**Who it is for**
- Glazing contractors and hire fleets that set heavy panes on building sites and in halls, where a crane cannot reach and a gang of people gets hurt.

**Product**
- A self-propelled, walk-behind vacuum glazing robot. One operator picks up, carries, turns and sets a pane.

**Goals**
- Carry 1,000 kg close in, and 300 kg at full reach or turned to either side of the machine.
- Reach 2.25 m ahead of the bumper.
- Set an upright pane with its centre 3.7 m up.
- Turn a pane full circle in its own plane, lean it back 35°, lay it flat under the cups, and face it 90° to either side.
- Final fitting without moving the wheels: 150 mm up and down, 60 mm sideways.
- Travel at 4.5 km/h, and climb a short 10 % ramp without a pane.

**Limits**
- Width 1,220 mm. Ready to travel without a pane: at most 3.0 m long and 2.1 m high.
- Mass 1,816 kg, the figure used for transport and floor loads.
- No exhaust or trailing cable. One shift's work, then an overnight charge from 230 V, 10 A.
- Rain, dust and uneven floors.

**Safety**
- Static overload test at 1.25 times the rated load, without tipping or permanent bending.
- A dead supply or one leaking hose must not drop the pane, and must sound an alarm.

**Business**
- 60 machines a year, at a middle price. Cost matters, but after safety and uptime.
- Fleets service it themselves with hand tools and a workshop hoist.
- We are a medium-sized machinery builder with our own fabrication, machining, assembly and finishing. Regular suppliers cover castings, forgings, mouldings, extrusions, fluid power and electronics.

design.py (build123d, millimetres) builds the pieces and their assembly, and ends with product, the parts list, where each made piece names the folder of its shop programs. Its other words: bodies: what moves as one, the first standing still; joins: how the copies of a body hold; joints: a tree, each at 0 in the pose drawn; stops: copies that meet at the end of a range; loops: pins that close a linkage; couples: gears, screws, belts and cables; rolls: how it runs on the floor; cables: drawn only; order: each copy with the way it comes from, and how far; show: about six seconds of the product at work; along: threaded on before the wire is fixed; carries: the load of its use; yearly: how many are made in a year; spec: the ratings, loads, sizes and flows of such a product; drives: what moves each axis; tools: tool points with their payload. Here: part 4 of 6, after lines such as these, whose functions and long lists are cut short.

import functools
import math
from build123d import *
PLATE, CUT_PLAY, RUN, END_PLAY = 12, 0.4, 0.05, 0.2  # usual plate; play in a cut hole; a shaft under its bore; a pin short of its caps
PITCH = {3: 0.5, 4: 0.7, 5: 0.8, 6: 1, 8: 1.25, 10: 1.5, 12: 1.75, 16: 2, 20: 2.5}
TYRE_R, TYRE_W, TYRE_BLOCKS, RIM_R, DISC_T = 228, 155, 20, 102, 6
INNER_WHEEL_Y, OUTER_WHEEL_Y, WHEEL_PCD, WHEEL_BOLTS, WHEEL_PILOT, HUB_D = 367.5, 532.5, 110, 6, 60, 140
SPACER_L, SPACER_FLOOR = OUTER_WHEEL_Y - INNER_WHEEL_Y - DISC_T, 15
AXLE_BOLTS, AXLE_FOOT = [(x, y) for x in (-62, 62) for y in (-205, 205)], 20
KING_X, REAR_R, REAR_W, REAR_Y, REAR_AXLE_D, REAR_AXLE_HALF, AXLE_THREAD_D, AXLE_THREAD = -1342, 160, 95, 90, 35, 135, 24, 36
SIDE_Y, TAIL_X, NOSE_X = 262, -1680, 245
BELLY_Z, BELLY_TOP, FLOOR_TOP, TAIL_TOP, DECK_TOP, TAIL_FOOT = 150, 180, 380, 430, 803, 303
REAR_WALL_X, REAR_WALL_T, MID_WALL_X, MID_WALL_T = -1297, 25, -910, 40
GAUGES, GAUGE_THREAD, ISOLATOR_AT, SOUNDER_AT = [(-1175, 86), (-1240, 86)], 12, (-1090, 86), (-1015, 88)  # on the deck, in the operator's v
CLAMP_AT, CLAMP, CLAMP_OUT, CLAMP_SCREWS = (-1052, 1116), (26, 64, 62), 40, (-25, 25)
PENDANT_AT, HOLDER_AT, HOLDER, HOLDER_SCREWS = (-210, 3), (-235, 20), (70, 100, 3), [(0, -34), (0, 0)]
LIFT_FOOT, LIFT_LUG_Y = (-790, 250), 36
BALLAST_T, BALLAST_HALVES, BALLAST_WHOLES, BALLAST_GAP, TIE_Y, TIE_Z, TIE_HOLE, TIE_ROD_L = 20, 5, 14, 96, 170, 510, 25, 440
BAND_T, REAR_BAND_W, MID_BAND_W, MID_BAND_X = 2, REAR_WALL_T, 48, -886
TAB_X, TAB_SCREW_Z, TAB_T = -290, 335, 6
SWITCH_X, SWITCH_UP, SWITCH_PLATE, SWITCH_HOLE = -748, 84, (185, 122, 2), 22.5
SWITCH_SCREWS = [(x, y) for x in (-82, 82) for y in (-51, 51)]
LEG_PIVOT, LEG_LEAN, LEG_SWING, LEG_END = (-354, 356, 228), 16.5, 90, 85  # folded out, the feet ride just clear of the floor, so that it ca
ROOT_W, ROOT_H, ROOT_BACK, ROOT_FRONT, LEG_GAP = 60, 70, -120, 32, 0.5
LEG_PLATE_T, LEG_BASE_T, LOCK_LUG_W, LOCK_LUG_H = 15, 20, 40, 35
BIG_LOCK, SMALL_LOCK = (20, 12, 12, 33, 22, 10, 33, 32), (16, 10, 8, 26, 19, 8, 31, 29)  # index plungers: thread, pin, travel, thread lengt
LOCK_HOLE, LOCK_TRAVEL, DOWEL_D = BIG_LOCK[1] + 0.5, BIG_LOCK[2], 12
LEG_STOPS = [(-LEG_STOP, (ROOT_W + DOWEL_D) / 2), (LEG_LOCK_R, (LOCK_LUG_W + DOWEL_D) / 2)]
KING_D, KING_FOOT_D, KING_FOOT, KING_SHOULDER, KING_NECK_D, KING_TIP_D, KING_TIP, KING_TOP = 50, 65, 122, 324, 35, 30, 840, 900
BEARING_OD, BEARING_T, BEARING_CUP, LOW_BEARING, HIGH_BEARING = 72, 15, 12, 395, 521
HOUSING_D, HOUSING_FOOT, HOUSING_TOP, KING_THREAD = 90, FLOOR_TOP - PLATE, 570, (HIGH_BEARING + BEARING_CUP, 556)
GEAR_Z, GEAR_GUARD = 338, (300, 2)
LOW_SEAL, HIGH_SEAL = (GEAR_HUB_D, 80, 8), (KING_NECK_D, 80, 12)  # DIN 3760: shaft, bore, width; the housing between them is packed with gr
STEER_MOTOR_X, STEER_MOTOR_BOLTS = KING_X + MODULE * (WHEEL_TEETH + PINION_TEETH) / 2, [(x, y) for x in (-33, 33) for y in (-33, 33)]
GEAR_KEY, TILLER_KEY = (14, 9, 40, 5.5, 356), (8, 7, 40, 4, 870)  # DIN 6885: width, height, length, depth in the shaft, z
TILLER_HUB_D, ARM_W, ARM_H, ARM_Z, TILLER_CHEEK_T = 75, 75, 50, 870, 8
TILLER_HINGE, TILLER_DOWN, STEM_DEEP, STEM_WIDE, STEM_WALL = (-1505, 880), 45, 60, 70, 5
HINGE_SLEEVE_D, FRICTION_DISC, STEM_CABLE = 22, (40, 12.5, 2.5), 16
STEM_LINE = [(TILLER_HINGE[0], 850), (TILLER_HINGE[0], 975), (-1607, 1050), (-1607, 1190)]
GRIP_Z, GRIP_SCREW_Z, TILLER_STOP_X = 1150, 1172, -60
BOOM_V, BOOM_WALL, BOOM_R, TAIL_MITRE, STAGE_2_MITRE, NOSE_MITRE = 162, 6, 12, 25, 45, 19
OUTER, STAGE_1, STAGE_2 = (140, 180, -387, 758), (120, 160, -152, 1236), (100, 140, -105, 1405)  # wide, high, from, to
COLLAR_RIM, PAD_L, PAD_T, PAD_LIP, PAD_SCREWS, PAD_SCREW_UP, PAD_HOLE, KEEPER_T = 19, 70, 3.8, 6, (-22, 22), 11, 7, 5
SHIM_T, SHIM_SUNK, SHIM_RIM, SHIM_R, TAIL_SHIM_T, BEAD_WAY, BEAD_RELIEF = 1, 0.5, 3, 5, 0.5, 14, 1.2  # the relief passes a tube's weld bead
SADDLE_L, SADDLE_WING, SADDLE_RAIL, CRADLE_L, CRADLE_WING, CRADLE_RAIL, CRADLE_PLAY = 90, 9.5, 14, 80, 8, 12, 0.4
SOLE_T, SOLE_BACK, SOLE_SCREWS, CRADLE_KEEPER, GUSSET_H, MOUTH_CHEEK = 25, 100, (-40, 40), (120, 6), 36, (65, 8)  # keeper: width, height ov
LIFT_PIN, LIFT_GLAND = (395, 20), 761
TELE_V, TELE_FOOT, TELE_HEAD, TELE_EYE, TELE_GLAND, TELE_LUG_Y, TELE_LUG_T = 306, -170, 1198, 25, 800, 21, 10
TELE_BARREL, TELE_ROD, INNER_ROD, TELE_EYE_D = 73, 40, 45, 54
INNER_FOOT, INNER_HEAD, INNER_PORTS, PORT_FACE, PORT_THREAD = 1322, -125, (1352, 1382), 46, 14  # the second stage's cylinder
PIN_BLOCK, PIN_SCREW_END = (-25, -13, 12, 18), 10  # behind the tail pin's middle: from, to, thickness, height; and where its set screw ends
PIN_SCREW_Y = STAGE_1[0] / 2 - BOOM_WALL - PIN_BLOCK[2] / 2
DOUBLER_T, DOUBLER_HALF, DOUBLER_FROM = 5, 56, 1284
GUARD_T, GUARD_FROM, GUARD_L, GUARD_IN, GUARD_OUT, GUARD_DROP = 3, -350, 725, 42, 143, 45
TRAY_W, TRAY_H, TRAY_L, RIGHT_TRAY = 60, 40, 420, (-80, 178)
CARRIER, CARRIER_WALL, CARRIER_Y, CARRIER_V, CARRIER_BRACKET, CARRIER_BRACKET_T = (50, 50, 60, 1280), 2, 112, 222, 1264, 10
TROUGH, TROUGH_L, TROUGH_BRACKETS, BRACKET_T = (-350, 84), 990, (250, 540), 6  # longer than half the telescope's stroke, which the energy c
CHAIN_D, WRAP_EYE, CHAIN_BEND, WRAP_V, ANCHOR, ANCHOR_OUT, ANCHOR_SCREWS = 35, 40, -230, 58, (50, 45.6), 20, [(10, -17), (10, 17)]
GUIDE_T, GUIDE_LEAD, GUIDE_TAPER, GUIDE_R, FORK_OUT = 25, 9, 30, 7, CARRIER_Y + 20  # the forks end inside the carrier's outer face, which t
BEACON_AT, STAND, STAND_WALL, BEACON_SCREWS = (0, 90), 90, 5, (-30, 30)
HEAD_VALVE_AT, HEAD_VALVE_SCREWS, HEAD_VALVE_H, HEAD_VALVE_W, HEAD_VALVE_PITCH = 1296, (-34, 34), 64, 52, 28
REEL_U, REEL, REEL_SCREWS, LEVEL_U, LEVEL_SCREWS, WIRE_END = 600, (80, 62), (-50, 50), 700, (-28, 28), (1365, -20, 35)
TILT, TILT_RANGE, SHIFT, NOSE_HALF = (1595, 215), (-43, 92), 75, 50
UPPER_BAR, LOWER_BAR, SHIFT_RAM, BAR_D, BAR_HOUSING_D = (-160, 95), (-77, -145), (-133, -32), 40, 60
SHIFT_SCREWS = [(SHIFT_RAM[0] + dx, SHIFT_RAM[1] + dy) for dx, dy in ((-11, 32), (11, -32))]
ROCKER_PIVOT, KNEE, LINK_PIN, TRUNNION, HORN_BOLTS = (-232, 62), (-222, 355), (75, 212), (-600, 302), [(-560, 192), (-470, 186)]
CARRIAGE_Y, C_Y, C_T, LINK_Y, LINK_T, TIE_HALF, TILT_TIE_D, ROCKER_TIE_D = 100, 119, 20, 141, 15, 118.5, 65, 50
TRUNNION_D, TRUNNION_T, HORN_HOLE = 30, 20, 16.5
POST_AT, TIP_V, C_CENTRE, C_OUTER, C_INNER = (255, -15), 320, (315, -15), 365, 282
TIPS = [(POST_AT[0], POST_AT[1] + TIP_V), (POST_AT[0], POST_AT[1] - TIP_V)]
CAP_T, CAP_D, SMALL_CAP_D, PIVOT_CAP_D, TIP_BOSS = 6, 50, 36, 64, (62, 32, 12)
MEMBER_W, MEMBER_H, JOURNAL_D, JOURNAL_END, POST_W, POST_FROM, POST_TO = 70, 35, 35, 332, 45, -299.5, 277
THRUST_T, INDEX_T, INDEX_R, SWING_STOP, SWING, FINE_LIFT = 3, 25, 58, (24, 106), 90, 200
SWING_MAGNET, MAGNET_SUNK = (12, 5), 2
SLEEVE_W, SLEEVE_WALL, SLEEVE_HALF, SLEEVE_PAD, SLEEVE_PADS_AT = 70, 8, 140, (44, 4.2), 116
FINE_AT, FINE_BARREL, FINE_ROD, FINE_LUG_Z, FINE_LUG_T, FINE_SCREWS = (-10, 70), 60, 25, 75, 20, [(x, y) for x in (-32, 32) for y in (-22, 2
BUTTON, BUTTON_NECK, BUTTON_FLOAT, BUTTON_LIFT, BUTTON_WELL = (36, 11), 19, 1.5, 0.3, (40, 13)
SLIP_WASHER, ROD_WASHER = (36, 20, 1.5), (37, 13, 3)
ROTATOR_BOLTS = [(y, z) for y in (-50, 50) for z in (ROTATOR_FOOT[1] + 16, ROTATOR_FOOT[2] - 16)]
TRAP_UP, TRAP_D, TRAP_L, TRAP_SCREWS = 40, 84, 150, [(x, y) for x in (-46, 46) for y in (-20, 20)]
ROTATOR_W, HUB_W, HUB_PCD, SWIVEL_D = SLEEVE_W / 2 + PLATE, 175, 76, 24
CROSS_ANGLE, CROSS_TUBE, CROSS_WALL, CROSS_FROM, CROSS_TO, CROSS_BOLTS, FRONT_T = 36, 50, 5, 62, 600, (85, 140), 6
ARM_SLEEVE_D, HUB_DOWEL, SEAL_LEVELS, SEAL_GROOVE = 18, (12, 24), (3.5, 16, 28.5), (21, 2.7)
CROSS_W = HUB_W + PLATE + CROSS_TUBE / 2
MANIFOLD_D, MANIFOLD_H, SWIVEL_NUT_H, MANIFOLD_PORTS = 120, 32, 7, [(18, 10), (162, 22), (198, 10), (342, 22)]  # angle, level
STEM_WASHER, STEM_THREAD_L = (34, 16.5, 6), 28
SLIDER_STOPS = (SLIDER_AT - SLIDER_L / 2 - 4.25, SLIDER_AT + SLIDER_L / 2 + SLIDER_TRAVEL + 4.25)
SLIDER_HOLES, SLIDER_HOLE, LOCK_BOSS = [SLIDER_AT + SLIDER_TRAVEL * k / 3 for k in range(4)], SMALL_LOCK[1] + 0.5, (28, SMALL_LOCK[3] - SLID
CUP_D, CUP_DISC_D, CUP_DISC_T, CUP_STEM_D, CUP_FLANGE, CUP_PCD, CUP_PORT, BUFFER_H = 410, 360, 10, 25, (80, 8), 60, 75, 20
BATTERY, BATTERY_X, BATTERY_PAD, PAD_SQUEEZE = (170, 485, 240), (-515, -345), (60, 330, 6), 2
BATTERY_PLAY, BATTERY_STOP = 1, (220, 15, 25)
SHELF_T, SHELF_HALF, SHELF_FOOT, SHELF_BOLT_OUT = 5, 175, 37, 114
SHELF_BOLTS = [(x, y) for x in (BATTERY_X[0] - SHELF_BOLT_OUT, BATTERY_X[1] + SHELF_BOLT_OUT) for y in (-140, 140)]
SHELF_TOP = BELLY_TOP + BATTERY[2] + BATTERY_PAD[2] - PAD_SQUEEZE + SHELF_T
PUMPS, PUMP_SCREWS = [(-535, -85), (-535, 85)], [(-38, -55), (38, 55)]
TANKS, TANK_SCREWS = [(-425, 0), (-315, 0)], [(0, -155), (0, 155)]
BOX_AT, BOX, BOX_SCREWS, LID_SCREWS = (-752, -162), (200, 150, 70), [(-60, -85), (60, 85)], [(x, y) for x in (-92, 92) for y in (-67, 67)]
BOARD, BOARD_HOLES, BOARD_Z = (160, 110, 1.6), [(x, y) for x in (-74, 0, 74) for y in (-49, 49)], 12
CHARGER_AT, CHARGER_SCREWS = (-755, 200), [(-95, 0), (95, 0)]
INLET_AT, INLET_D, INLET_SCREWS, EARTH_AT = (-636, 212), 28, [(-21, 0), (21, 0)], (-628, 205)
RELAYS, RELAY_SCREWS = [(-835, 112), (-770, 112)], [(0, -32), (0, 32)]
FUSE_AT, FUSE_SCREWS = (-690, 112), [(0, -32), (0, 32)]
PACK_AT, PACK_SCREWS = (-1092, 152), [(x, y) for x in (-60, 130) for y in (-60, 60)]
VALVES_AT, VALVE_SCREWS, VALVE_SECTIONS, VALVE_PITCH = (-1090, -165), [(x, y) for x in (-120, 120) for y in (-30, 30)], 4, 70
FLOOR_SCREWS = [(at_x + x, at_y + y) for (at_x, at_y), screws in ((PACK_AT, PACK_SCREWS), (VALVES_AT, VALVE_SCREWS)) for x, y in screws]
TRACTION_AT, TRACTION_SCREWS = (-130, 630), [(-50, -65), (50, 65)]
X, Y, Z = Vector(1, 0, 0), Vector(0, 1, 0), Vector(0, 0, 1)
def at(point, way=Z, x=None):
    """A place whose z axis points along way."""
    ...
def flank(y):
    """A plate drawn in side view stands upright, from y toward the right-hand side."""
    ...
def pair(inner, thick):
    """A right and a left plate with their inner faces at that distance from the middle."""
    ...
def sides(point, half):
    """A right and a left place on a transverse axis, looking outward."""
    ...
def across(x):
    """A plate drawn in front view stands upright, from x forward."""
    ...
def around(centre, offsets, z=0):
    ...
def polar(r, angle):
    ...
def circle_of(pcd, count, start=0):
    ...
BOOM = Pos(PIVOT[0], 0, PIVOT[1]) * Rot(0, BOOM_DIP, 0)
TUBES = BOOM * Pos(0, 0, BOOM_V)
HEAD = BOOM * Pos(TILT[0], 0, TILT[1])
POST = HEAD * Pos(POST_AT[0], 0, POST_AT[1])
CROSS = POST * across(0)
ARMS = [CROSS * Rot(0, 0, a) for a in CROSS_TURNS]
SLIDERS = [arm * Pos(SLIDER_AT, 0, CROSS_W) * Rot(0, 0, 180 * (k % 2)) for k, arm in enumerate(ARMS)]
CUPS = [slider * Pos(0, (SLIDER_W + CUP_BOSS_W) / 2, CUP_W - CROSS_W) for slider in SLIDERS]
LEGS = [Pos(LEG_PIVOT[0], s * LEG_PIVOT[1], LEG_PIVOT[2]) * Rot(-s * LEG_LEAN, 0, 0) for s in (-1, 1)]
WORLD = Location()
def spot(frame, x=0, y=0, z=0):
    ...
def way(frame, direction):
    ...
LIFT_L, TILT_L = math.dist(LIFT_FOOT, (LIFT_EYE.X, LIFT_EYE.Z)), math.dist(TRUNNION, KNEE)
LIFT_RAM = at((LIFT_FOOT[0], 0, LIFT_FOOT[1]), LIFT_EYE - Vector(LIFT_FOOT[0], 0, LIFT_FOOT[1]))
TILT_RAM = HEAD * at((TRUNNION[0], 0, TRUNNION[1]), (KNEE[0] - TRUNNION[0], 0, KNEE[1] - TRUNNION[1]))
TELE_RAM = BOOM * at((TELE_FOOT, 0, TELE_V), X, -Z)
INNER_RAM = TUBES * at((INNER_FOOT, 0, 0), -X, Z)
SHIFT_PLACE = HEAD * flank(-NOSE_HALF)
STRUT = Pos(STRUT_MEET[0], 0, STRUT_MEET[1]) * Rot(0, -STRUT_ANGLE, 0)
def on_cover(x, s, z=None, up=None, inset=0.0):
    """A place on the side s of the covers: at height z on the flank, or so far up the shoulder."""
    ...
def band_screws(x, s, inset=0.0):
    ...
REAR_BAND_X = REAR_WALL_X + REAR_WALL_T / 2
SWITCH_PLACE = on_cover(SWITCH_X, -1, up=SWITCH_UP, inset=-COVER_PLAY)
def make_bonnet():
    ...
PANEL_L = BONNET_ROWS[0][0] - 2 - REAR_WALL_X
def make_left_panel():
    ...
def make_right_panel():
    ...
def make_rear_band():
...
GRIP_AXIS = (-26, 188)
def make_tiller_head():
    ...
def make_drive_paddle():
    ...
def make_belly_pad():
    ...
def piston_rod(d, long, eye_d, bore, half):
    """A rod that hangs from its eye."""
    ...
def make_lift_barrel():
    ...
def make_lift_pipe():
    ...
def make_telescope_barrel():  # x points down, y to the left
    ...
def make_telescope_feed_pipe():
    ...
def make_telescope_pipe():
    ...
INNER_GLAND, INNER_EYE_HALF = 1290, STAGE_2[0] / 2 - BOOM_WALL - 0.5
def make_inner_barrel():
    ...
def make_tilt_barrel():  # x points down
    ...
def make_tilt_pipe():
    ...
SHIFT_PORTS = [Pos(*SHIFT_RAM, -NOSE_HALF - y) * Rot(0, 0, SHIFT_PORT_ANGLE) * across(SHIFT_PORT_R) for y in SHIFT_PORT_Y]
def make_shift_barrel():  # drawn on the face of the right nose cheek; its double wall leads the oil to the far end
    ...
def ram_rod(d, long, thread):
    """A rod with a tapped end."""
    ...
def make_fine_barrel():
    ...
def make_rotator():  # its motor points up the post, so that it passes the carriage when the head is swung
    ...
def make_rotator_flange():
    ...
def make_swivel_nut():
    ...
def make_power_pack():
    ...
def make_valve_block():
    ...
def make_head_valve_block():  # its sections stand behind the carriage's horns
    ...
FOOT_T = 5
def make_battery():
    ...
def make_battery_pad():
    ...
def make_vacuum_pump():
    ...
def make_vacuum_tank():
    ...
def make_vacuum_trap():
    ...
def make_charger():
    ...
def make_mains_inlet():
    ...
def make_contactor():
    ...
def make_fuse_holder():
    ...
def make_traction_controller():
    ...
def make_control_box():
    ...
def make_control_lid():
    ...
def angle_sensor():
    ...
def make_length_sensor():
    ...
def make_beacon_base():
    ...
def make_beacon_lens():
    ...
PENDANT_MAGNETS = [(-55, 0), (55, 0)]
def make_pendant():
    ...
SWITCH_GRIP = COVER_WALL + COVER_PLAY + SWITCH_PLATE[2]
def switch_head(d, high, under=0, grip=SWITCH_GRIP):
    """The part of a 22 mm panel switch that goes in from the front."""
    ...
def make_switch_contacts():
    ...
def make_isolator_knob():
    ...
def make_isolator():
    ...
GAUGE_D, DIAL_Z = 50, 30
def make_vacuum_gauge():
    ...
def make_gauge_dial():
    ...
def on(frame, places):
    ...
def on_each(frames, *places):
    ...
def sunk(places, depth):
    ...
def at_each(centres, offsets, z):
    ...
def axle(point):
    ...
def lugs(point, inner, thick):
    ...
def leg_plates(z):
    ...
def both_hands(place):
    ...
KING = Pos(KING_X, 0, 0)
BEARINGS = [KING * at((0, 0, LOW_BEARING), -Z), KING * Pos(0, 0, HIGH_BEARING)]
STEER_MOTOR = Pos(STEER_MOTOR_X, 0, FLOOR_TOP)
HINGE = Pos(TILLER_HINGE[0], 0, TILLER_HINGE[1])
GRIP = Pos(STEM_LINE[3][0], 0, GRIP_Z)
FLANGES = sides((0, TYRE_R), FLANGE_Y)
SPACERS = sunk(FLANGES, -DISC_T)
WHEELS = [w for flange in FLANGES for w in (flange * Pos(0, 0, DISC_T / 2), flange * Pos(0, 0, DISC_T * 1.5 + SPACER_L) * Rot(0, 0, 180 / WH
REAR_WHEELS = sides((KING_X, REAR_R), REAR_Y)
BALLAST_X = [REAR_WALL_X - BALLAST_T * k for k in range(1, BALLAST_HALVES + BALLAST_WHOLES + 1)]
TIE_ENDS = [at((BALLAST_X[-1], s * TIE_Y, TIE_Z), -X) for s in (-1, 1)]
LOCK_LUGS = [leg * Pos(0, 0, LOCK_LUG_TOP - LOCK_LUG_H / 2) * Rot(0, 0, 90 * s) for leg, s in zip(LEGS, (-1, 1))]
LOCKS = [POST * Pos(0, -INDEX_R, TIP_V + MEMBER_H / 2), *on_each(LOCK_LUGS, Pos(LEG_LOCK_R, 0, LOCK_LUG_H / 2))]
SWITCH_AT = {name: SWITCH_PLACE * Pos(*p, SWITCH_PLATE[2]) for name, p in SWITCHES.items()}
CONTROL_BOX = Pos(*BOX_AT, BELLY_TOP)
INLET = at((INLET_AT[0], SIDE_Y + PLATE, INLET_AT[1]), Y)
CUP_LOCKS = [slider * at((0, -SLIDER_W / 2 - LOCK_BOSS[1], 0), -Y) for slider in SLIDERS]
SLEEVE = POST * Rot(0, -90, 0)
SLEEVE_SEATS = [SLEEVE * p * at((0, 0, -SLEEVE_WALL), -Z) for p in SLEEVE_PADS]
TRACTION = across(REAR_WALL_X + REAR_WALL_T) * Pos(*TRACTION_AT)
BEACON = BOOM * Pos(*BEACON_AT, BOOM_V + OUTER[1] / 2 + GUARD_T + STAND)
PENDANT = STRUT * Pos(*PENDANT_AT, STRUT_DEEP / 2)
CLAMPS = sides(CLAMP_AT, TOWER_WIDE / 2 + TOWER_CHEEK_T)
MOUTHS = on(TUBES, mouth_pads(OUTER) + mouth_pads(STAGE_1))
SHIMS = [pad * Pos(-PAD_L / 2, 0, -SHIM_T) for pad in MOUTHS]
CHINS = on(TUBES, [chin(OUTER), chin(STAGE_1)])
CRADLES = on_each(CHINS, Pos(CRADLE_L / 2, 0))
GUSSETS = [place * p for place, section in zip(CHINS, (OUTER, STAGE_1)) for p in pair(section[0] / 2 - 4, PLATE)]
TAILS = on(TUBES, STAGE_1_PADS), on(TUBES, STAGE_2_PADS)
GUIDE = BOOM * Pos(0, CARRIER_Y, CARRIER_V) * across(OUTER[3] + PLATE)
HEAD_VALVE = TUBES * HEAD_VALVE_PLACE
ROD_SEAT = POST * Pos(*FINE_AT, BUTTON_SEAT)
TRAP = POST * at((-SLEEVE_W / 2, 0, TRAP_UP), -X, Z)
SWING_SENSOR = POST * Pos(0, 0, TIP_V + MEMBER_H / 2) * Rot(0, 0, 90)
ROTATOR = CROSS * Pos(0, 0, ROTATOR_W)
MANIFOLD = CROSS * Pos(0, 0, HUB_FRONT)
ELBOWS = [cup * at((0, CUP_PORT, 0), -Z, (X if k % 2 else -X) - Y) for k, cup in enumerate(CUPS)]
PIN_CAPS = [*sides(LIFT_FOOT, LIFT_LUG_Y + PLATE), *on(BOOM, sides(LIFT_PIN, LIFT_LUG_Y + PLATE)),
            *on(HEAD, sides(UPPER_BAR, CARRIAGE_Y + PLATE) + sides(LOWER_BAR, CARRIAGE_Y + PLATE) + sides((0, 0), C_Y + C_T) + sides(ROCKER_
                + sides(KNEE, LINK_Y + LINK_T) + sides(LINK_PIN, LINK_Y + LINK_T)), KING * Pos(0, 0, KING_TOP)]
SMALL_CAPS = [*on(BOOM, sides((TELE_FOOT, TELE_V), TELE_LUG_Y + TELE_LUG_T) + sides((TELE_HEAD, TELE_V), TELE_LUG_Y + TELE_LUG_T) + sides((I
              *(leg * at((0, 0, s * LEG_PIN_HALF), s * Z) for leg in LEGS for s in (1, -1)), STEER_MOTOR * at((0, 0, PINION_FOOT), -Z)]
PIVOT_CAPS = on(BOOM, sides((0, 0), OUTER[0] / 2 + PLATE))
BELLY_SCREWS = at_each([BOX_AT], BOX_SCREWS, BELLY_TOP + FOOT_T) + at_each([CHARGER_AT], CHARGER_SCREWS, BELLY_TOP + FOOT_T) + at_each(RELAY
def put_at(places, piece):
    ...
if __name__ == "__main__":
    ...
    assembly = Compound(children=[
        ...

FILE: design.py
        *put_at([Pos(x + BALLAST_T / 2, 0, 0) * p for x in BALLAST_X[:BALLAST_HALVES] for p in both_hands(across(-BALLAST_T / 2))], make_ballast_half()),  # Ballast half
        *put_at([across(x) for x in BALLAST_X[BALLAST_HALVES:]], make_ballast_plate()),  # Ballast plate
        *put_at(sunk(TIE_ENDS, -35), threaded_rod(20, TIE_ROD_L)),  # Tie rod
        *put_at(TIE_ENDS, ring(37, 21, 3)),  # Washer M20
        *put_at(sunk(TIE_ENDS, -3), lock_nut(20)),  # Tie nut
        *put_at(sides((KING_X, REAR_R), REAR_AXLE_HALF), ring(44, 25, 4)),  # Washer M24
        *put_at(sides((KING_X, REAR_R), REAR_AXLE_HALF + 4), lock_nut(AXLE_THREAD_D)),  # Axle nut

        make_bonnet(),  # Bonnet-1
        Pos(REAR_WALL_X + PANEL_L, 0, 0) * Rot(0, 0, 180) * across(0) * make_right_panel(),  # Right panel-1
        across(REAR_WALL_X) * make_left_panel(),  # Left panel-1
        *put_at(on(Pos(REAR_BAND_X, 0, 0), both_hands(across(0))), make_rear_band()),  # Rear band
        *put_at(on(Pos(MID_BAND_X, 0, 0), both_hands(across(0))), make_mid_band()),  # Mid band
        *put_at([p for s in (-1, 1) for x in (REAR_BAND_X, MID_BAND_X) for p in band_screws(x, s, -BAND_T)], button_screw(6, 16)),  # Band screw
        *put_at([on_cover(TAB_X, s, z=TAB_SCREW_Z) for s in (-1, 1)], button_screw(6, 10)),  # Bonnet screw
        SWITCH_PLACE * make_switch_plate(),  # Switch plate-1
        *put_at(on(SWITCH_PLACE, [Pos(*p, SWITCH_PLATE[2]) for p in SWITCH_SCREWS]), button_screw(4, 12)),  # Switch plate screw
        *put_at(on(SWITCH_PLACE, [at((*p, SWITCH_PLATE[2] - SWITCH_GRIP), -Z) for p in SWITCH_SCREWS]), lock_nut(4)),  # Switch plate nut
        SWITCH_AT["stop"] * ring(78, SWITCH_HOLE, 1),  # Stop legend-1
        SWITCH_AT["stop"] * switch_head(40, 39, 1),  # Stop button-1
        SWITCH_AT["key"] * switch_head(28, 22),  # Key switch-1
        SWITCH_AT["button"] * switch_head(30, 20),  # Start button-1
        SWITCH_AT["stop"] * Pos(0, 0, -SWITCH_GRIP) * make_switch_contacts(),  # Stop contacts-1
        SWITCH_AT["key"] * Pos(0, 0, -SWITCH_GRIP) * make_switch_contacts(),  # Key contacts-1
        SWITCH_AT["button"] * Pos(0, 0, -SWITCH_GRIP) * make_switch_contacts(),  # Start contacts-1
        Pos(*ISOLATOR_AT, DECK_TOP) * make_isolator_knob(),  # Isolator knob-1
        Pos(*ISOLATOR_AT, DECK_TOP - PLATE) * make_isolator(),  # Isolator-1
        Pos(*SOUNDER_AT, DECK_TOP) * switch_head(40, 22, grip=PLATE),  # Sounder-1
        Pos(*SOUNDER_AT, DECK_TOP - PLATE) * make_switch_contacts(),  # Sounder terminals-1
        *put_at([Pos(*p, DECK_TOP) for p in GAUGES], make_vacuum_gauge()),  # Vacuum gauge
        *put_at([Pos(*p, DECK_TOP + DIAL_Z) for p in GAUGES], make_gauge_dial()),  # Gauge dial

        *put_at(lugs(LEG_PIVOT[::2], SIDE_Y + PLATE, LEG_BASE_T), make_leg_base()),  # Leg base
        *put_at(leg_plates(LEG_PLATE_Z[0]), make_leg_quadrant()),  # Leg quadrant
        *put_at(leg_plates(LEG_PLATE_Z[1]), make_leg_lug()),  # Leg lug
        *put_at([leg * Pos(x, -s * y, LEG_PLATE_Z[0]) for leg, s in zip(LEGS, (-1, 1)) for x, y in LEG_STOPS], dowel(DOWEL_D, 30)),  # Leg stop
        *put_at(LEGS, make_leg_pin()),  # Leg pin
        *put_at(LEGS, make_leg_root()),  # Leg root
        *put_at(LOCK_LUGS, make_lock_lug()),  # Lock lug
        *put_at([leg * across(ROOT_BACK) for leg in LEGS], make_leg_end_plate()),  # Leg end plate
        *put_at([leg * LEG_RUNS[0][3] for leg in LEGS], make_leg_knee()),  # Leg knee
        *put_at([leg * LEG_RUNS[1][3] for leg in LEGS], make_leg_tube()),  # Leg tube
        *put_at([leg * LEG_RUNS[1][3] * across(LEG_RUNS[1][0]) for leg in LEGS], make_leg_foot()),  # Leg foot
        *put_at(LOCKS, plunger_body(BIG_LOCK)),  # Plunger body
        *put_at(LOCKS, plunger_pin(BIG_LOCK)),  # Plunger pin

        Pos(0, 0, TYRE_R) * make_transaxle(),  # Transaxle-1
        *put_at(FLANGES, make_half_shaft()),  # Half shaft
        *put_at(at_each([(0, 0)], AXLE_BOLTS, BELLY_TOP + AXLE_FOOT), cap_screw(16, 45)),  # Axle screw
        *put_at(WHEELS, make_front_rim()),  # Front rim
        *put_at(WHEELS, make_front_tyre()),  # Front tyre
        *put_at(SPACERS, make_wheel_spacer()),  # Wheel spacer
        *put_at([spacer * Pos(*p, SPACER_FLOOR) for spacer in SPACERS for p in circle_of(WHEEL_PCD, WHEEL_BOLTS)], cap_screw(12, 40)),  # Spacer screw
        *put_at([wheel * Pos(*p, DISC_T / 2) for wheel in WHEELS[1::2] for p in circle_of(WHEEL_PCD, WHEEL_BOLTS)], hex_bolt(12, 30)),  # Wheel bolt

        KING * make_kingpin_housing(),  # Kingpin housing-1
        KING * make_kingpin(),  # Kingpin-1
        *put_at(BEARINGS, make_bearing_cup()),  # Bearing cup
        *put_at(BEARINGS, make_bearing_cone()),  # Bearing cone
        BEARINGS[1] * Pos(0, 0, BEARING_T) * make_kingpin_nut(),  # Kingpin nut-1
        KING * at((KING_D / 2 - GEAR_KEY[3], 0, GEAR_KEY[4]), X) * parallel_key(*GEAR_KEY[:3]),  # Gear key-1
        KING * at((KING_TIP_D / 2 - TILLER_KEY[3], 0, TILLER_KEY[4]), X) * parallel_key(*TILLER_KEY[:3]),  # Tiller key-1
        KING * Pos(0, 0, KING_SHOULDER) * make_gear_guard(),  # Gear guard-1
        KING * Pos(0, 0, GEAR_Z) * make_steering_gear(),  # Steering gear-1
        KING * Pos(0, 0, HOUSING_FOOT + 1) * shaft_seal(*LOW_SEAL),  # Lower kingpin seal-1
        KING * at((0, 0, HOUSING_TOP), -Z) * shaft_seal(*HIGH_SEAL),  # Upper kingpin seal-1
        STEER_MOTOR * make_steering_motor(),  # Steering motor-1
        STEER_MOTOR * make_steering_shaft(),  # Steering shaft-1
        STEER_MOTOR * Pos(0, 0, PINION_FOOT) * make_steering_pinion(),  # Steering pinion-1
        *put_at(on(STEER_MOTOR, [Pos(*p, 10) for p in STEER_MOTOR_BOLTS]), cap_screw(8, 20)),  # Motor screw
        axle((KING_X, REAR_R)) * make_rear_axle(),  # Rear axle-1
        *put_at(REAR_WHEELS, make_rear_hub()),  # Rear hub
        *put_at(REAR_WHEELS, make_rear_tyre()),  # Rear tyre
        KING * make_tiller_hub(),  # Tiller hub-1
        Pos(0, 0, ARM_Z) * make_tiller_arm(),  # Tiller arm-1
        *put_at(lugs(TILLER_HINGE, ARM_W / 2, TILLER_CHEEK_T), make_tiller_cheek()),  # Tiller cheek
        *put_at(on(HINGE, [across(STEM_DEEP / 2) * Pos(0, 52), across(TILLER_STOP_X - TILLER_CHEEK_T) * Pos(0, TILLER_STOP_TOP - TILLER_STOP_H / 2)]), make_tiller_stop()),  # Tiller stop
        *put_at(sides(TILLER_HINGE, STEM_WIDE / 2), ring(*FRICTION_DISC)),  # Friction washer
        axle(TILLER_HINGE) * make_hinge_sleeve(),  # Hinge sleeve-1
        at((STEM_LINE[0][0], 0, STEM_LINE[0][1]), -Z) * make_stem_plug(),  # Stem plug-1
        sides(TILLER_HINGE, ARM_W / 2 + TILLER_CHEEK_T)[0] * hex_bolt(12, 110),  # Tiller bolt-1
        sides(TILLER_HINGE, ARM_W / 2 + TILLER_CHEEK_T)[1] * lock_nut(12),  # Tiller nut-1
        STEM_RUNS[0][3] * make_stem_foot(),  # Stem foot-1
        STEM_RUNS[1][3] * make_stem_crank(),  # Stem crank-1
        STEM_RUNS[2][3] * make_stem_neck(),  # Stem neck-1
        GRIP * make_tiller_head(),  # Tiller head-1
        *put_at(on(GRIP, sides(GRIP_AXIS, 84)), make_drive_paddle()),  # Drive paddle
        GRIP * Pos(GRIP_ROWS[-1][1], 0, GRIP_ROWS[-1][0]) * make_belly_pad(),  # Reversing pad-1
        *put_at(sides((STEM_LINE[3][0], GRIP_SCREW_Z), 39), button_screw(5, 10)),  # Grip screw

        *put_at([Pos(sum(BATTERY_X) / 2, s * ((BATTERY[1] + BATTERY_STOP[1]) / 2 + BATTERY_PLAY), BELLY_TOP + BATTERY_STOP[2] / 2) for s in (-1, 1)], make_battery_stop()),  # Battery stop
        *put_at([Pos(x, 0, BELLY_TOP) for x in BATTERY_X], make_battery()),  # Battery
        *put_at([Pos(x, 0, SHELF_TOP - SHELF_T - BATTERY_PAD[2]) for x in BATTERY_X], make_battery_pad()),  # Battery pad
        flank(0) * make_battery_shelf(),  # Battery shelf-1
        *put_at(at_each([(0, 0)], SHELF_BOLTS, BELLY_TOP + SHELF_T), cap_screw(8, 20)),  # Shelf screw
        *put_at([Pos(*p, SHELF_TOP) for p in PUMPS], make_vacuum_pump()),  # Vacuum pump
        *put_at([Pos(*p, SHELF_TOP) for p in TANKS], make_vacuum_tank()),  # Vacuum tank
        *put_at([Pos(x, y, z + FOOT_T) for x, y, z in SHELF_THREADS], cap_screw(5, 10)),  # Vacuum screw
        CONTROL_BOX * make_control_box(),  # Control box-1
        CONTROL_BOX * Pos(0, 0, BOARD_Z) * make_control_board(),  # Control board-1
        *put_at(on(CONTROL_BOX, [Pos(*p, BOARD_Z + BOARD[2]) for p in BOARD_HOLES]), cap_screw(3, 8)),  # Board screw
        CONTROL_BOX * Pos(0, 0, BOX[2]) * make_control_lid(),  # Control lid-1
        *put_at(on(CONTROL_BOX, [Pos(*p, BOX[2] + 4) for p in LID_SCREWS]), cap_screw(4, 12)),  # Lid screw
        Pos(*CHARGER_AT, BELLY_TOP) * make_charger(),  # Charger-1
        INLET * make_mains_inlet(),  # Mains inlet-1
        *put_at(on(INLET, [Pos(*p, 4) for p in INLET_SCREWS]), cap_screw(4, 12)),  # Inlet screw
        Pos(*EARTH_AT, BELLY_TOP) * ring(12, 6.4, 1),  # Earth lug-1
        Pos(*EARTH_AT, BELLY_TOP + 1) * cap_screw(6, 10),  # Earth screw-1
        *put_at([Pos(*p, BELLY_TOP) for p in RELAYS], make_contactor()),  # Contactor
        Pos(*FUSE_AT, BELLY_TOP) * make_fuse_holder(),  # Main fuse-1
        TRACTION * make_traction_controller(),  # Traction controller-1
        *put_at(BELLY_SCREWS + on(TRACTION, [Pos(*p, FOOT_T) for p in TRACTION_SCREWS]), cap_screw(6, 16)),  # Unit screw
        Pos(*PACK_AT, FLOOR_TOP) * make_power_pack(),  # Power pack-1
        Pos(*VALVES_AT, FLOOR_TOP) * make_valve_block(),  # Valve block-1
        *put_at([at((*p, FLOOR_TOP - PLATE), -Z) for p in FLOOR_SCREWS], cap_screw(8, 25)),  # Floor screw
        PENDANT * make_pendant(),  # Pendant-1
        *put_at(on(PENDANT, [Pos(*p) for p in PENDANT_MAGNETS]), magnet(30, 5)),  # Pendant magnet
        STRUT * HOLDER_PLACE * make_pendant_holder(),  # Pendant holder-1
        *put_at(on(STRUT * HOLDER_PLACE, [Pos(*p, HOLDER[2]) for p in HOLDER_SCREWS]), button_screw(6, 10)),  # Holder screw
        *put_at(CLAMPS, make_hose_clamp()),  # Hose clamp
        *put_at([clamp * Pos(0, y, CLAMP[2]) for clamp in CLAMPS for y in CLAMP_SCREWS], cap_screw(6, 70)),  # Clamp screw

        LIFT_RAM * make_lift_barrel(),  # Lift barrel-1
        LIFT_RAM * make_lift_pipe(),  # Lift pipe-1
        LIFT_RAM * Pos(0, 0, LIFT_L) * piston_rod(50, 760, 76, BAR_D, LIFT_LUG_Y - 0.5),  # Lift rod-1
        *put_at([axle(LIFT_FOOT), BOOM * axle(LIFT_PIN)], make_lift_pin()),  # Lift pin
        BOOM * axle((0, 0)) * make_pivot_pin(),  # Pivot pin-1
        TUBES * make_outer_boom(),  # Outer boom-1
        TUBES * across(OUTER[3]) * make_outer_collar(),  # Outer collar-1
        TUBES * Pos(OUTER[2], 0, 0) * Rot(0, -TAIL_MITRE, 0) * across(-5) * make_boom_end(),  # Boom end-1
        *put_at(on(BOOM, pair(OUTER[0] / 2, PLATE)), make_boom_cheek()),  # Boom cheek
        CHINS[0] * Pos(0, 0, -SOLE_T) * make_outer_sole(),  # Outer sole-1
        CHINS[1] * Pos(0, 0, -SOLE_T) * make_stage_sole(),  # Stage sole-1
        *put_at(GUSSETS, make_sole_gusset()),  # Sole gusset
        *put_at(on(CHINS[0], pair(OUTER[0] / 2, MOUTH_CHEEK[1])), make_mouth_cheek()),  # Mouth cheek
        TUBES * Pos(0, 0, OUTER[1] / 2) * make_top_strap(),  # Top strap-1
        TUBES * Pos(0, 0, -OUTER[1] / 2 - PLATE) * make_lift_seat(),  # Lift seat-1
        *put_at(on(BOOM, pair(LIFT_LUG_Y, PLATE)), make_lift_lug()),  # Lift lug
        *put_at(on(BOOM, lugs((TELE_FOOT, TELE_V), TELE_LUG_Y, TELE_LUG_T)), make_barrel_lug()),  # Barrel lug
        *put_at(on(TUBES * Pos(GUARD_FROM + GUARD_L / 2, 0, OUTER[1] / 2), both_hands(across(0))), make_hose_guard()),  # Hose guard
        BOOM * Pos(RIGHT_TRAY[0] + TRAY_L / 2, -TRAY_Y, RIGHT_TRAY[1]) * Rot(180, 0, 0) * across(0) * make_hose_tray(),  # Hose tray-1
        BOOM * TROUGH_PLACE * make_chain_trough(),  # Chain trough-1
        *put_at([BOOM * across(u) for u in TROUGH_BRACKETS], make_trough_bracket()),  # Trough bracket
        *put_at([BOOM * at((u, CARRIER_Y, WRAP_V), -X) for u in TROUGH_BRACKETS], grommet(WRAP_EYE, 2, BRACKET_T)),  # Bracket grommet
        BOOM * FIXED_ANCHOR * make_chain_anchor(),  # Fixed chain end-1
        BOOM * MOVING_ANCHOR * make_chain_anchor(),  # Moving chain end-1
        *put_at(on(BOOM, anchor_screws(FIXED_ANCHOR, ANCHOR[1] / 2 + GUARD_T) + anchor_screws(MOVING_ANCHOR, ANCHOR[1] / 2 + CARRIER_WALL)), button_screw(4, 10)),  # Chain screw
        GUIDE * make_carrier_guide(),  # Carrier guide-1
        *put_at(on(GUIDE, [Pos(*p, GUIDE_T) for p in GUIDE_HOLES]), cap_screw(6, 35)),  # Guide screw
        BEACON * Pos(0, 0, -STAND / 2) * make_beacon_stand(),  # Beacon stand-1
        BEACON * make_beacon_base(),  # Beacon base-1
        BEACON * make_beacon_lens(),  # Beacon lens-1
        *put_at(on(BEACON, [Pos(x, 0, FOOT_T) for x in BEACON_SCREWS]), cap_screw(5, 10)),  # Beacon screw
        TUBES * LEVEL_PLACE * angle_sensor(),  # Inclinometer-1
        TUBES * REEL_PLACE * make_length_sensor(),  # Length sensor-1
        *put_at(on(TUBES, [*(LEVEL_PLACE * Pos(x, 0, FOOT_T) for x in LEVEL_SCREWS), *(REEL_PLACE * Pos(0, y, FOOT_T) for y in REEL_SCREWS)])
                + [SWING_SENSOR * Pos(x, 0, FOOT_T) for x in LEVEL_SCREWS], cap_screw(5, 10)),  # Sensor screw
        TELE_RAM * make_telescope_barrel(),  # Telescope barrel-1
        TELE_RAM * make_telescope_feed_pipe(),  # Telescope feed pipe-1
        TELE_RAM * make_telescope_pipe(),  # Telescope pipe-1
        TELE_RAM * Pos(0, 0, TELE_HEAD - TELE_FOOT) * piston_rod(TELE_ROD, 1080, TELE_EYE_D, TELE_EYE, TELE_LUG_Y - 0.5),  # Telescope rod-1
        *put_at(on(BOOM, [axle((u, TELE_V)) for u in (TELE_FOOT, TELE_HEAD)]), make_telescope_pin()),  # Telescope pin
        *put_at(MOUTHS[:3], make_wide_mouth_pad()),  # Wide mouth pad
        *put_at(MOUTHS[3:], make_narrow_mouth_pad()),  # Narrow mouth pad
        *put_at(SHIMS[:3], make_wide_shim()),  # Wide shim
        *put_at(SHIMS[3:], make_narrow_shim()),  # Narrow shim
        *put_at([pad * across(PAD_LIP) for pad in MOUTHS], make_pad_keeper()),  # Pad keeper
        *put_at([p for pad in MOUTHS for p in pad_screws(pad, PAD_LIP + KEEPER_T)], cap_screw(5, 20)),  # Pad screw
        CRADLES[0] * make_wide_cradle_shim(),  # Wide cradle shim-1
        CRADLES[1] * make_narrow_cradle_shim(),  # Narrow cradle shim-1
        CRADLES[0] * Pos(0, 0, SHIM_T) * make_wide_cradle_pad(),  # Wide cradle pad-1
        CRADLES[1] * Pos(0, 0, SHIM_T) * make_narrow_cradle_pad(),  # Narrow cradle pad-1
        *put_at(on_each(CHINS, across(CRADLE_L)), make_cradle_keeper()),  # Cradle keeper

        *put_at(on_each(CHINS, *sole_screws(CRADLE_L + PLATE)), hex_bolt(10, 35)),  # Cradle bolt
        TAILS[0][0] * make_wide_saddle_pad(),  # Wide saddle pad-1
        TAILS[1][0] * make_narrow_saddle_pad(),  # Narrow saddle pad-1
        TAILS[0][0] * make_wide_saddle_shim(),  # Wide saddle shim-1
        TAILS[1][0] * make_narrow_saddle_shim(),  # Narrow saddle shim-1
        *put_at(TAILS[0][1:], make_wide_tail_pad()),  # Wide tail pad
        *put_at(TAILS[1][1:], make_narrow_tail_pad()),  # Narrow tail pad
        *put_at(TAILS[0][1:], make_wide_tail_shim()),  # Wide tail shim
        *put_at(TAILS[1][1:], make_narrow_tail_shim()),  # Narrow tail shim
        TUBES * make_first_stage(),  # First stage-1
        TUBES * across(STAGE_1[3]) * make_stage_collar(),  # Stage collar-1
        *put_at(on(BOOM, lugs((TELE_HEAD, TELE_V), TELE_LUG_Y, TELE_LUG_T)), make_rod_lug()),  # Rod lug
        TUBES * axle((INNER_HEAD, 0)) * make_tail_pin(),  # Tail pin-1
        TUBES * Pos(INNER_HEAD, 0, 0) * make_pin_block(),  # Pin block-1
        TUBES * at((INNER_HEAD - PIN_SCREW_END - 10, PIN_SCREW_Y, 0), -X) * set_screw(8, 10),  # Tail pin screw-1
        INNER_RAM * make_inner_barrel(),  # Inner barrel-1
        INNER_RAM * Pos(0, 0, INNER_FOOT - INNER_HEAD) * piston_rod(INNER_ROD, 1357, TELE_EYE_D, TELE_EYE + 0.1, INNER_EYE_HALF - 4),  # Inner rod-1
        *put_at(on(TUBES, UNIONS), make_port_union()),  # Port union
        TUBES * axle((INNER_FOOT, 0)) * make_nose_pin(),  # Nose pin-1
        TUBES * make_second_stage(),  # Second stage-1
        NOSE_FACE * across(0) * make_nose_plate(),  # Nose plate-1
        *put_at(on(TUBES, pair(STAGE_2[0] / 2, DOUBLER_T)), make_nose_doubler()),  # Nose doubler
        *put_at(on(HEAD, pair(NOSE_HALF - PLATE, PLATE)), make_nose_cheek()),  # Nose cheek
        *put_at(on(HEAD, [axle(UPPER_BAR), axle(LOWER_BAR)]), make_bar_housing()),  # Bar housing
        TUBES * across(CARRIER_BRACKET) * make_carrier_bracket(),  # Carrier bracket-1
        BOOM * Pos(0, CARRIER_Y, CARRIER_V) * make_hose_carrier(),  # Hose carrier-1
        BOOM * at((CARRIER[3], CARRIER_Y, CARRIER_V), X) * make_carrier_bush(),  # Carrier bush-1
        BOOM * Pos(*WIRE_END) * flank(BRACKET_T / 2) * make_wire_anchor(),  # Wire anchor-1
        HEAD_VALVE * make_head_valve_block(),  # Head valve block-1
        *put_at(on(HEAD_VALVE, [Pos(0, y, HEAD_VALVE_H) for y in HEAD_VALVE_SCREWS]), cap_screw(6, 70)),  # Head valve screw

        *put_at(sunk(on(HEAD, sides(UPPER_BAR, NOSE_HALF + 4) + sides(LOWER_BAR, NOSE_HALF + 4) + sides((0, 0), TIE_HALF)), 30), wrapped_bush(40, 30)),  # Bush 40x30
        SHIFT_PLACE * make_shift_barrel(),  # Shift barrel-1
        *put_at(on(SHIFT_PLACE, SHIFT_PORTS), make_hose_nipple()),  # Shift union
        HEAD * sides(SHIFT_RAM, CARRIAGE_Y)[0] * ram_rod(16, 124, 8),  # Shift rod-1
        *put_at(on(SHIFT_PLACE, [Pos(*p, 6) for p in SHIFT_SCREWS]), button_screw(8, 16)),  # Shift screw
        HEAD * sides(SHIFT_RAM, CARRIAGE_Y + PLATE)[0] * button_screw(8, 25),  # Shift rod screw-1
        *put_at(on(HEAD, [axle(UPPER_BAR), axle(LOWER_BAR)]), make_guide_bar()),  # Guide bar
        HEAD * pair(CARRIAGE_Y, PLATE)[0] * make_right_carriage_plate(),  # Right carriage plate-1
        HEAD * pair(CARRIAGE_Y, PLATE)[1] * make_left_carriage_plate(),  # Left carriage plate-1
        HEAD * axle((0, 0)) * make_tilt_tie(),  # Tilt tie-1
        HEAD * axle(ROCKER_PIVOT) * make_rocker_tie(),  # Rocker tie-1
        *put_at(sunk(on(HEAD, sides(ROCKER_PIVOT, TIE_HALF)), 30), wrapped_bush(30, 30)),  # Bush 30x30
        *put_at(on(HEAD, pair(CARRIAGE_Y - TRUNNION_T, TRUNNION_T)), make_trunnion_plate()),  # Trunnion plate
        *put_at([HEAD * sides(p, CARRIAGE_Y + PLATE)[k] for k in (0, 1) for p in HORN_BOLTS], cap_screw(16, 30)),  # Horn screw
        TILT_RAM * make_tilt_barrel(),  # Tilt barrel-1
        TILT_RAM * make_tilt_pipe(),  # Tilt pipe-1
        TILT_RAM * Pos(0, 0, TILT_L) * piston_rod(35, 560, 60, 40, TIE_HALF),  # Tilt rod-1
        HEAD * axle(ROCKER_PIVOT) * make_rocker_shaft(),  # Rocker shaft-1
        *put_at(on(HEAD, pair(C_Y, C_T)), make_rocker()),  # Rocker
        *put_at(on(HEAD, sides(KNEE, C_Y)), wrapped_bush(40, C_T)),  # Bush 40x20
        HEAD * axle(KNEE) * make_knee_shaft(),  # Knee shaft-1
        *put_at(on(HEAD, pair(LINK_Y, LINK_T)), make_tilt_link()),  # Tilt link
        *put_at(on(HEAD, sides(LINK_PIN, 0)), make_link_pin()),  # Link pin
        HEAD * axle((0, 0)) * make_tilt_shaft(),  # Tilt shaft-1
        *put_at(on(HEAD, pair(C_Y, C_T)), make_c_plate()),  # C plate
        *put_at(on(HEAD, sides(LINK_PIN, C_Y) + sides(TRUNNION, CARRIAGE_Y - TRUNNION_T)), wrapped_bush(30, C_T)),  # Bush 30x20
        *put_at([HEAD * sides(tip, C_Y + C_T)[k] for k in (0, 1) for tip in TIPS] + on(HEAD, sides(HORN_BOLTS[0], CARRIAGE_Y + PLATE)), make_tip_boss()),  # Tip boss
        *put_at([HEAD * sides(tip, C_Y + C_T)[k] for k in (0, 1) for tip in TIPS], cap_screw(20, 45)),  # Tip screw
        *put_at(PIN_CAPS, make_pin_cap()),  # Pin cap
        *put_at(sunk(PIN_CAPS, -CAP_T), countersunk_screw(8, 20)),  # Pin cap screw
        *put_at(SMALL_CAPS, make_small_cap()),  # Small cap
        *put_at(sunk(SMALL_CAPS, -CAP_T), countersunk_screw(8, 20)),  # Small cap screw
        *put_at(PIVOT_CAPS, make_pivot_cap()),  # Pivot cap
        *put_at(sunk(PIVOT_CAPS, -CAP_T), countersunk_screw(8, 20)),  # Pivot cap screw

        POST * Pos(0, 0, TIP_V) * make_upper_member(),  # Upper member-1
        POST * Pos(0, 0, -TIP_V) * make_lower_member(),  # Lower member-1
        *put_at([POST * at((0, 0, s * (TIP_V - MEMBER_H / 2)), s * Z) for s in (1, -1)], wrapped_bush(JOURNAL_D, 30)),  # Bush 35x30
        POST * Pos(*SWING_STOP, TIP_V + MEMBER_H / 2 - 50) * dowel(DOWEL_D, 50),  # Swing stop-1
        POST * Pos(0, 0, MEMBER_H / 2 - TIP_V) * make_thrust_washer(),  # Thrust washer-1
        POST * make_head_post(),  # Head post-1
        POST * Pos(0, 0, JOURNAL_END - MAGNET_SUNK) * magnet(*SWING_MAGNET),  # Swing magnet-1
        SWING_SENSOR * angle_sensor(),  # Swing sensor-1
        POST * Pos(0, 0, POST_TO) * make_index_plate(),  # Index plate-1
        ROD_SEAT * Pos(0, 0, -SLIP_WASHER[2]) * ring(*SLIP_WASHER),  # Slip washer-1
        ROD_SEAT * make_rod_button(),  # Rod button-1
        ROD_SEAT * Pos(0, 0, -NECK_L - ROD_WASHER[2]) * ring(*ROD_WASHER),  # Rod washer-1
        ROD_SEAT * Pos(0, 0, -NECK_L - ROD_WASHER[2]) * ram_rod(FINE_ROD, 265, 12),  # Fine lift rod-1
        ROD_SEAT * Pos(0, 0, BUTTON[1]) * countersunk_screw(12, 50),  # Fine lift rod screw-1
        POST * Pos(*FINE_AT) * make_fine_barrel(),  # Fine lift barrel-1
        *put_at(on(POST, [at(p, -Z) for p in around(FINE_AT, FINE_SCREWS, FINE_LUG_Z - 10)]), cap_screw(8, 20)),  # Fine lift screw
        SLEEVE * make_lift_sleeve(),  # Lift sleeve-1
        *put_at(SLEEVE_SEATS, make_sleeve_pad()),  # Sleeve pad
        POST * Pos(0, 0, FINE_LUG_Z) * make_sleeve_lug(),  # Sleeve lug-1
        TRAP * make_vacuum_trap(),  # Vacuum trap-1
        *put_at(on(TRAP, [Pos(*p, FOOT_T) for p in TRAP_SCREWS]), cap_screw(5, 10)),  # Trap screw
        CROSS * Pos(0, 0, SLEEVE_W / 2) * make_rotator_plate(),  # Rotator plate-1
        ROTATOR * make_rotator(),  # Rotator-1
        ROTATOR * make_rotator_flange(),  # Rotator flange-1
        *put_at(on(ROTATOR, [Pos(*p, PLATE) for p in ROTATOR_BOLTS]), cap_screw(12, 25)),  # Rotator screw
        CROSS * Pos(0, 0, HUB_W) * make_rear_hub_plate(),  # Rear hub plate-1
        *put_at(on(CROSS, [Pos(*p, HUB_W + PLATE) for p in HUB_BOLTS]), cap_screw(10, 25)),  # Hub screw
        *put_at(on(CROSS, [Pos(*p, HUB_W + PLATE - HUB_DOWEL[1]) for p in HUB_DOWELS]), dowel(*HUB_DOWEL)),  # Hub dowel
        *put_at(sunk(ARMS, -CROSS_W), make_cross_arm()),  # Cross arm
        *put_at(on(CROSS, [Pos(*p, CROSS_W) for p in ARM_BOLTS]), make_arm_sleeve()),  # Arm sleeve
        *put_at([MANIFOLD * Pos(0, 0, level) for level in SEAL_LEVELS], o_ring(SEAL_GROOVE[0], 2)),  # Manifold seal
        MANIFOLD * Pos(0, 0, -FRONT_T) * make_front_hub_plate(),  # Front hub plate-1
        *put_at(on(MANIFOLD, [Pos(*p) for p in ARM_BOLTS]), cap_screw(10, 70)),  # Arm screw
        MANIFOLD * make_vacuum_manifold(),  # Vacuum manifold-1
        MANIFOLD * Pos(0, 0, MANIFOLD_H) * make_swivel_nut(),  # Swivel nut-1
        *put_at(on(MANIFOLD, PORTS), make_hose_nipple()),  # Hose nipple
        *put_at([arm * Pos(r, 0, CROSS_W + CROSS_TUBE / 2) for r in SLIDER_STOPS for arm in ARMS], cap_screw(5, 6)),  # Slider stop
        *put_at([arm * at((CROSS_TO, 0, CROSS_W), X) for arm in ARMS], tube_plug(CROSS_TUBE, CROSS_WALL)),  # Arm plug
        *put_at(SLIDERS, make_cup_slider()),  # Cup slider
        *put_at(sunk(CUP_LOCKS, LOCK_BOSS[1] / 2), make_lock_boss()),  # Lock boss
        *put_at(CUP_LOCKS, plunger_body(SMALL_LOCK)),  # Cup lock body
        *put_at(CUP_LOCKS, plunger_pin(SMALL_LOCK, 6)),  # Cup lock pin
        *put_at(sunk(CUPS, -CUP_SHOULDER - STEM_SLOT_UP), make_cup_boss()),  # Cup boss
        *put_at(sunk(CUPS, CUP_FLANGE[1] + BUFFER_H), ring(44, CUP_STEM_D, BUFFER_H, 3)),  # Cup buffer
        *put_at(CUPS, make_cup_stem()),  # Cup stem
        *put_at([cup * at((0, CUP_STEM_D / 2 - STEM_SLOT[2] + 11, CUP_SHOULDER + STEM_SLOT_UP), Y) for cup in CUPS], set_screw(8, 10)),  # Stem screw
        *put_at([cup * at((0, 0, CUP_SHOULDER), -Z) for cup in CUPS], make_stem_washer()),  # Stem washer
        *put_at([cup * at((0, 0, CUP_SHOULDER - STEM_WASHER[2]), -Z) for cup in CUPS], lock_nut(16)),  # Stem nut
        *put_at(CUPS, make_cup_disc()),  # Cup disc
        *put_at(CUPS, make_cup_pad()),  # Cup pad
        *put_at([cup * at((*p, -CUP_FLANGE[1]), -Z) for cup in CUPS for p in CUP_SCREWS], button_screw(8, 16)),  # Cup screw
        *put_at(ELBOWS, make_hose_elbow()),  # Hose elbow
    ])


# ---------------------------------------------------------------- product

BLUE, GREEN, ZINC, BLACK = "#1259bd paint", "#a9de2b plastic", "zinc steel", "black plastic"
S355, S235, CRMO = "structural steel S355", "mild steel S235", "alloy steel 42CrMo4"
SIDE_NAMES = ("right", "left")


def made(material, finish, *names):
    return {name: {"folder": name.lower().replace(" ", "_"), "material": material, "finish": finish} for name in names}


def standard(size, *names, finish=ZINC):
    return {name: {"bought": size, "finish": finish} for name in names}


def unit(name, material, *parts):
    """A bought unit: for each part its name, finish, grams and threads."""
    return {part: {"bought": name, "material": material, "finish": finish, "grams": grams, **({"threads": threads} if threads else {})} for part, finish, grams, *threads in parts}


def thread(d, start, end, male=False, pitch=None):
    return {"male": male, "d": d, "pitch": pitch or PITCH[d], "from": list(start), "to": list(end)}


def threads(d, points, z0, z1):
    return [thread(d, (*p, z0), (*p, z1)) for p in points]


def n(piece, first=1, last=None):
    """Copies first to last of a piece."""
    return [f"{piece}-{k}" for k in range(first, (last or first) + 1)]


def one(*pieces):
    return [f"{piece}-1" for piece in pieces]


def two(*pieces):
    return [copy for piece in pieces for copy in n(piece, 1, 2)]


def nth(k, *pieces):
    return [f"{piece}-{k}" for piece in pieces]


def capped(cap_name, first, last=None):
    return n(cap_name, first, last) + n(cap_name + " screw", first, last)


def joined(how, copy, *others):
    return [[copy, other, how] for other in others]


def matched(how, these, those):
    return [[a, b, how] for a, b in zip(these, those)]


def joint(name, kind, carrier, frame, point, axis, limits=None, **more):
    """A joint that moves the body of its own name."""
    return {"name": name, "type": kind, "on": carrier, "moves": name, "at": list(spot(frame, *point)), "axis": list(way(frame, axis)), **({"range": list(limits)} if limits else {}), **more}


def in_side_view(point):
    return point[0], 0, point[1]


def drive(name, fixed, moving, rated, peak, speed):
    return {"joint": name, "by": [fixed, moving], "rated": rated, "peak": peak, "speed": speed, "brake": True}


def put(copies, direction=None, travel=300, frame=WORLD):
    """A step of assembly; without a direction, the first piece of a group."""
    return {"put": copies if isinstance(copies, list) else [copies], **({"from": list(way(frame, direction)), "travel": travel} if direction else {})}


def put_by(copies, *moves, frame=WORLD):
    return {"put": copies if isinstance(copies, list) else [copies], "path": [list(way(frame, move)) for move in moves]}


def each(copies, direction, travel=300, frame=WORLD):
    return [put(copy, direction, travel, frame) for copy in copies]


def outward(copies, places, travel=100):
    """Each copy comes in along the z axis of its place."""
    return [put(copy, Z, travel, place) for copy, place in zip(copies, places)]


def from_sides(piece, first=1, travel=200):
    return [put(n(piece, first), -Y, travel), put(n(piece, first + 1), Y, travel)]


def caps_on(cap_name, first):
    return from_sides(cap_name, first, 60) + from_sides(cap_name + " screw", first, 60)


def group(name, *steps):
    return {"group": name, "steps": list(steps)}


def along(body, frame, *points):
    return [(body, spot(frame, *p)) for p in points]


def cable(d, finish, *stretches):
    """A hose or wire that runs smoothly through the points of its stretches."""
    stops = [stop for stretch in stretches for stop in stretch]
    points = [p for _, p in stops]
    legs = [(b - a).normalized() for a, b in zip(points, points[1:])]
    ways = [legs[0], *((a + b).normalized() for a, b in zip(legs, legs[1:])), legs[-1]]
    return {"d": d, "finish": finish, "through": [[body, list(p), list(w)] for (body, p), w in zip(stops, ways)]}


def twin(apart, d, finish, *stretches):
    """The two hoses of a double-acting cylinder, the second one moved by apart."""
    return [cable(d, finish, *[[(body, p + apart * k) for body, p in stretch] for stretch in stretches]) for k in (0, 1)]


def fixed(*points):
    return along("frame", WORLD, *points)


def through_clamp(k):
    return fixed(*[spot(CLAMPS[k], x, 0, CLAMP_OUT) for x in (22, 0, -22)])


def coil(centre, r, y0, y1, start, turn):
    """A hose loop in the plane of the boom."""
    steps = round(abs(turn) / 45)
    return [(centre[0] + x, y0 + (y1 - y0) * k / steps, centre[1] + z) for k in range(steps + 1) for x, z in [polar(r, start + turn * k / steps)]]


def cylinder(name, barrel, rod, *pipes):
    return unit(f"hydraulic cylinder {name}, 250 bar", "steel", barrel, rod, *pipes)


def bush(bore, long, grams):
    return unit(f"wrapped composite bush {bore} x {bore + 4} x {long}", "steel strip with bronze and PTFE lining", (f"Bush {bore}x{long}", "tin-plated steel", grams))


def plunger(size, name, grams, knob="stainless steel"):
    d, pin_d, travel, long, *_ = size
    return unit(f"index plunger M{d}x1.5, pin {pin_d}, travel {travel}, with rest position", "stainless steel",
                (f"{name} body", "stainless steel", grams, thread(d, (0, 0, -1), (0, 0, -long), True, 1.5)), (f"{name} pin", knob, grams))


def switch(name, head, finish, contacts, grip=SWITCH_GRIP, grams=35):
    return unit(name, "PA6", (head, finish, 30, thread(22, (0, 0, -2), (0, 0, -grip - 12), True, 1.5)), (contacts, "grey plastic", grams, thread(22, (0, 0, 0), (0, 0, -13), False, 1.5)))
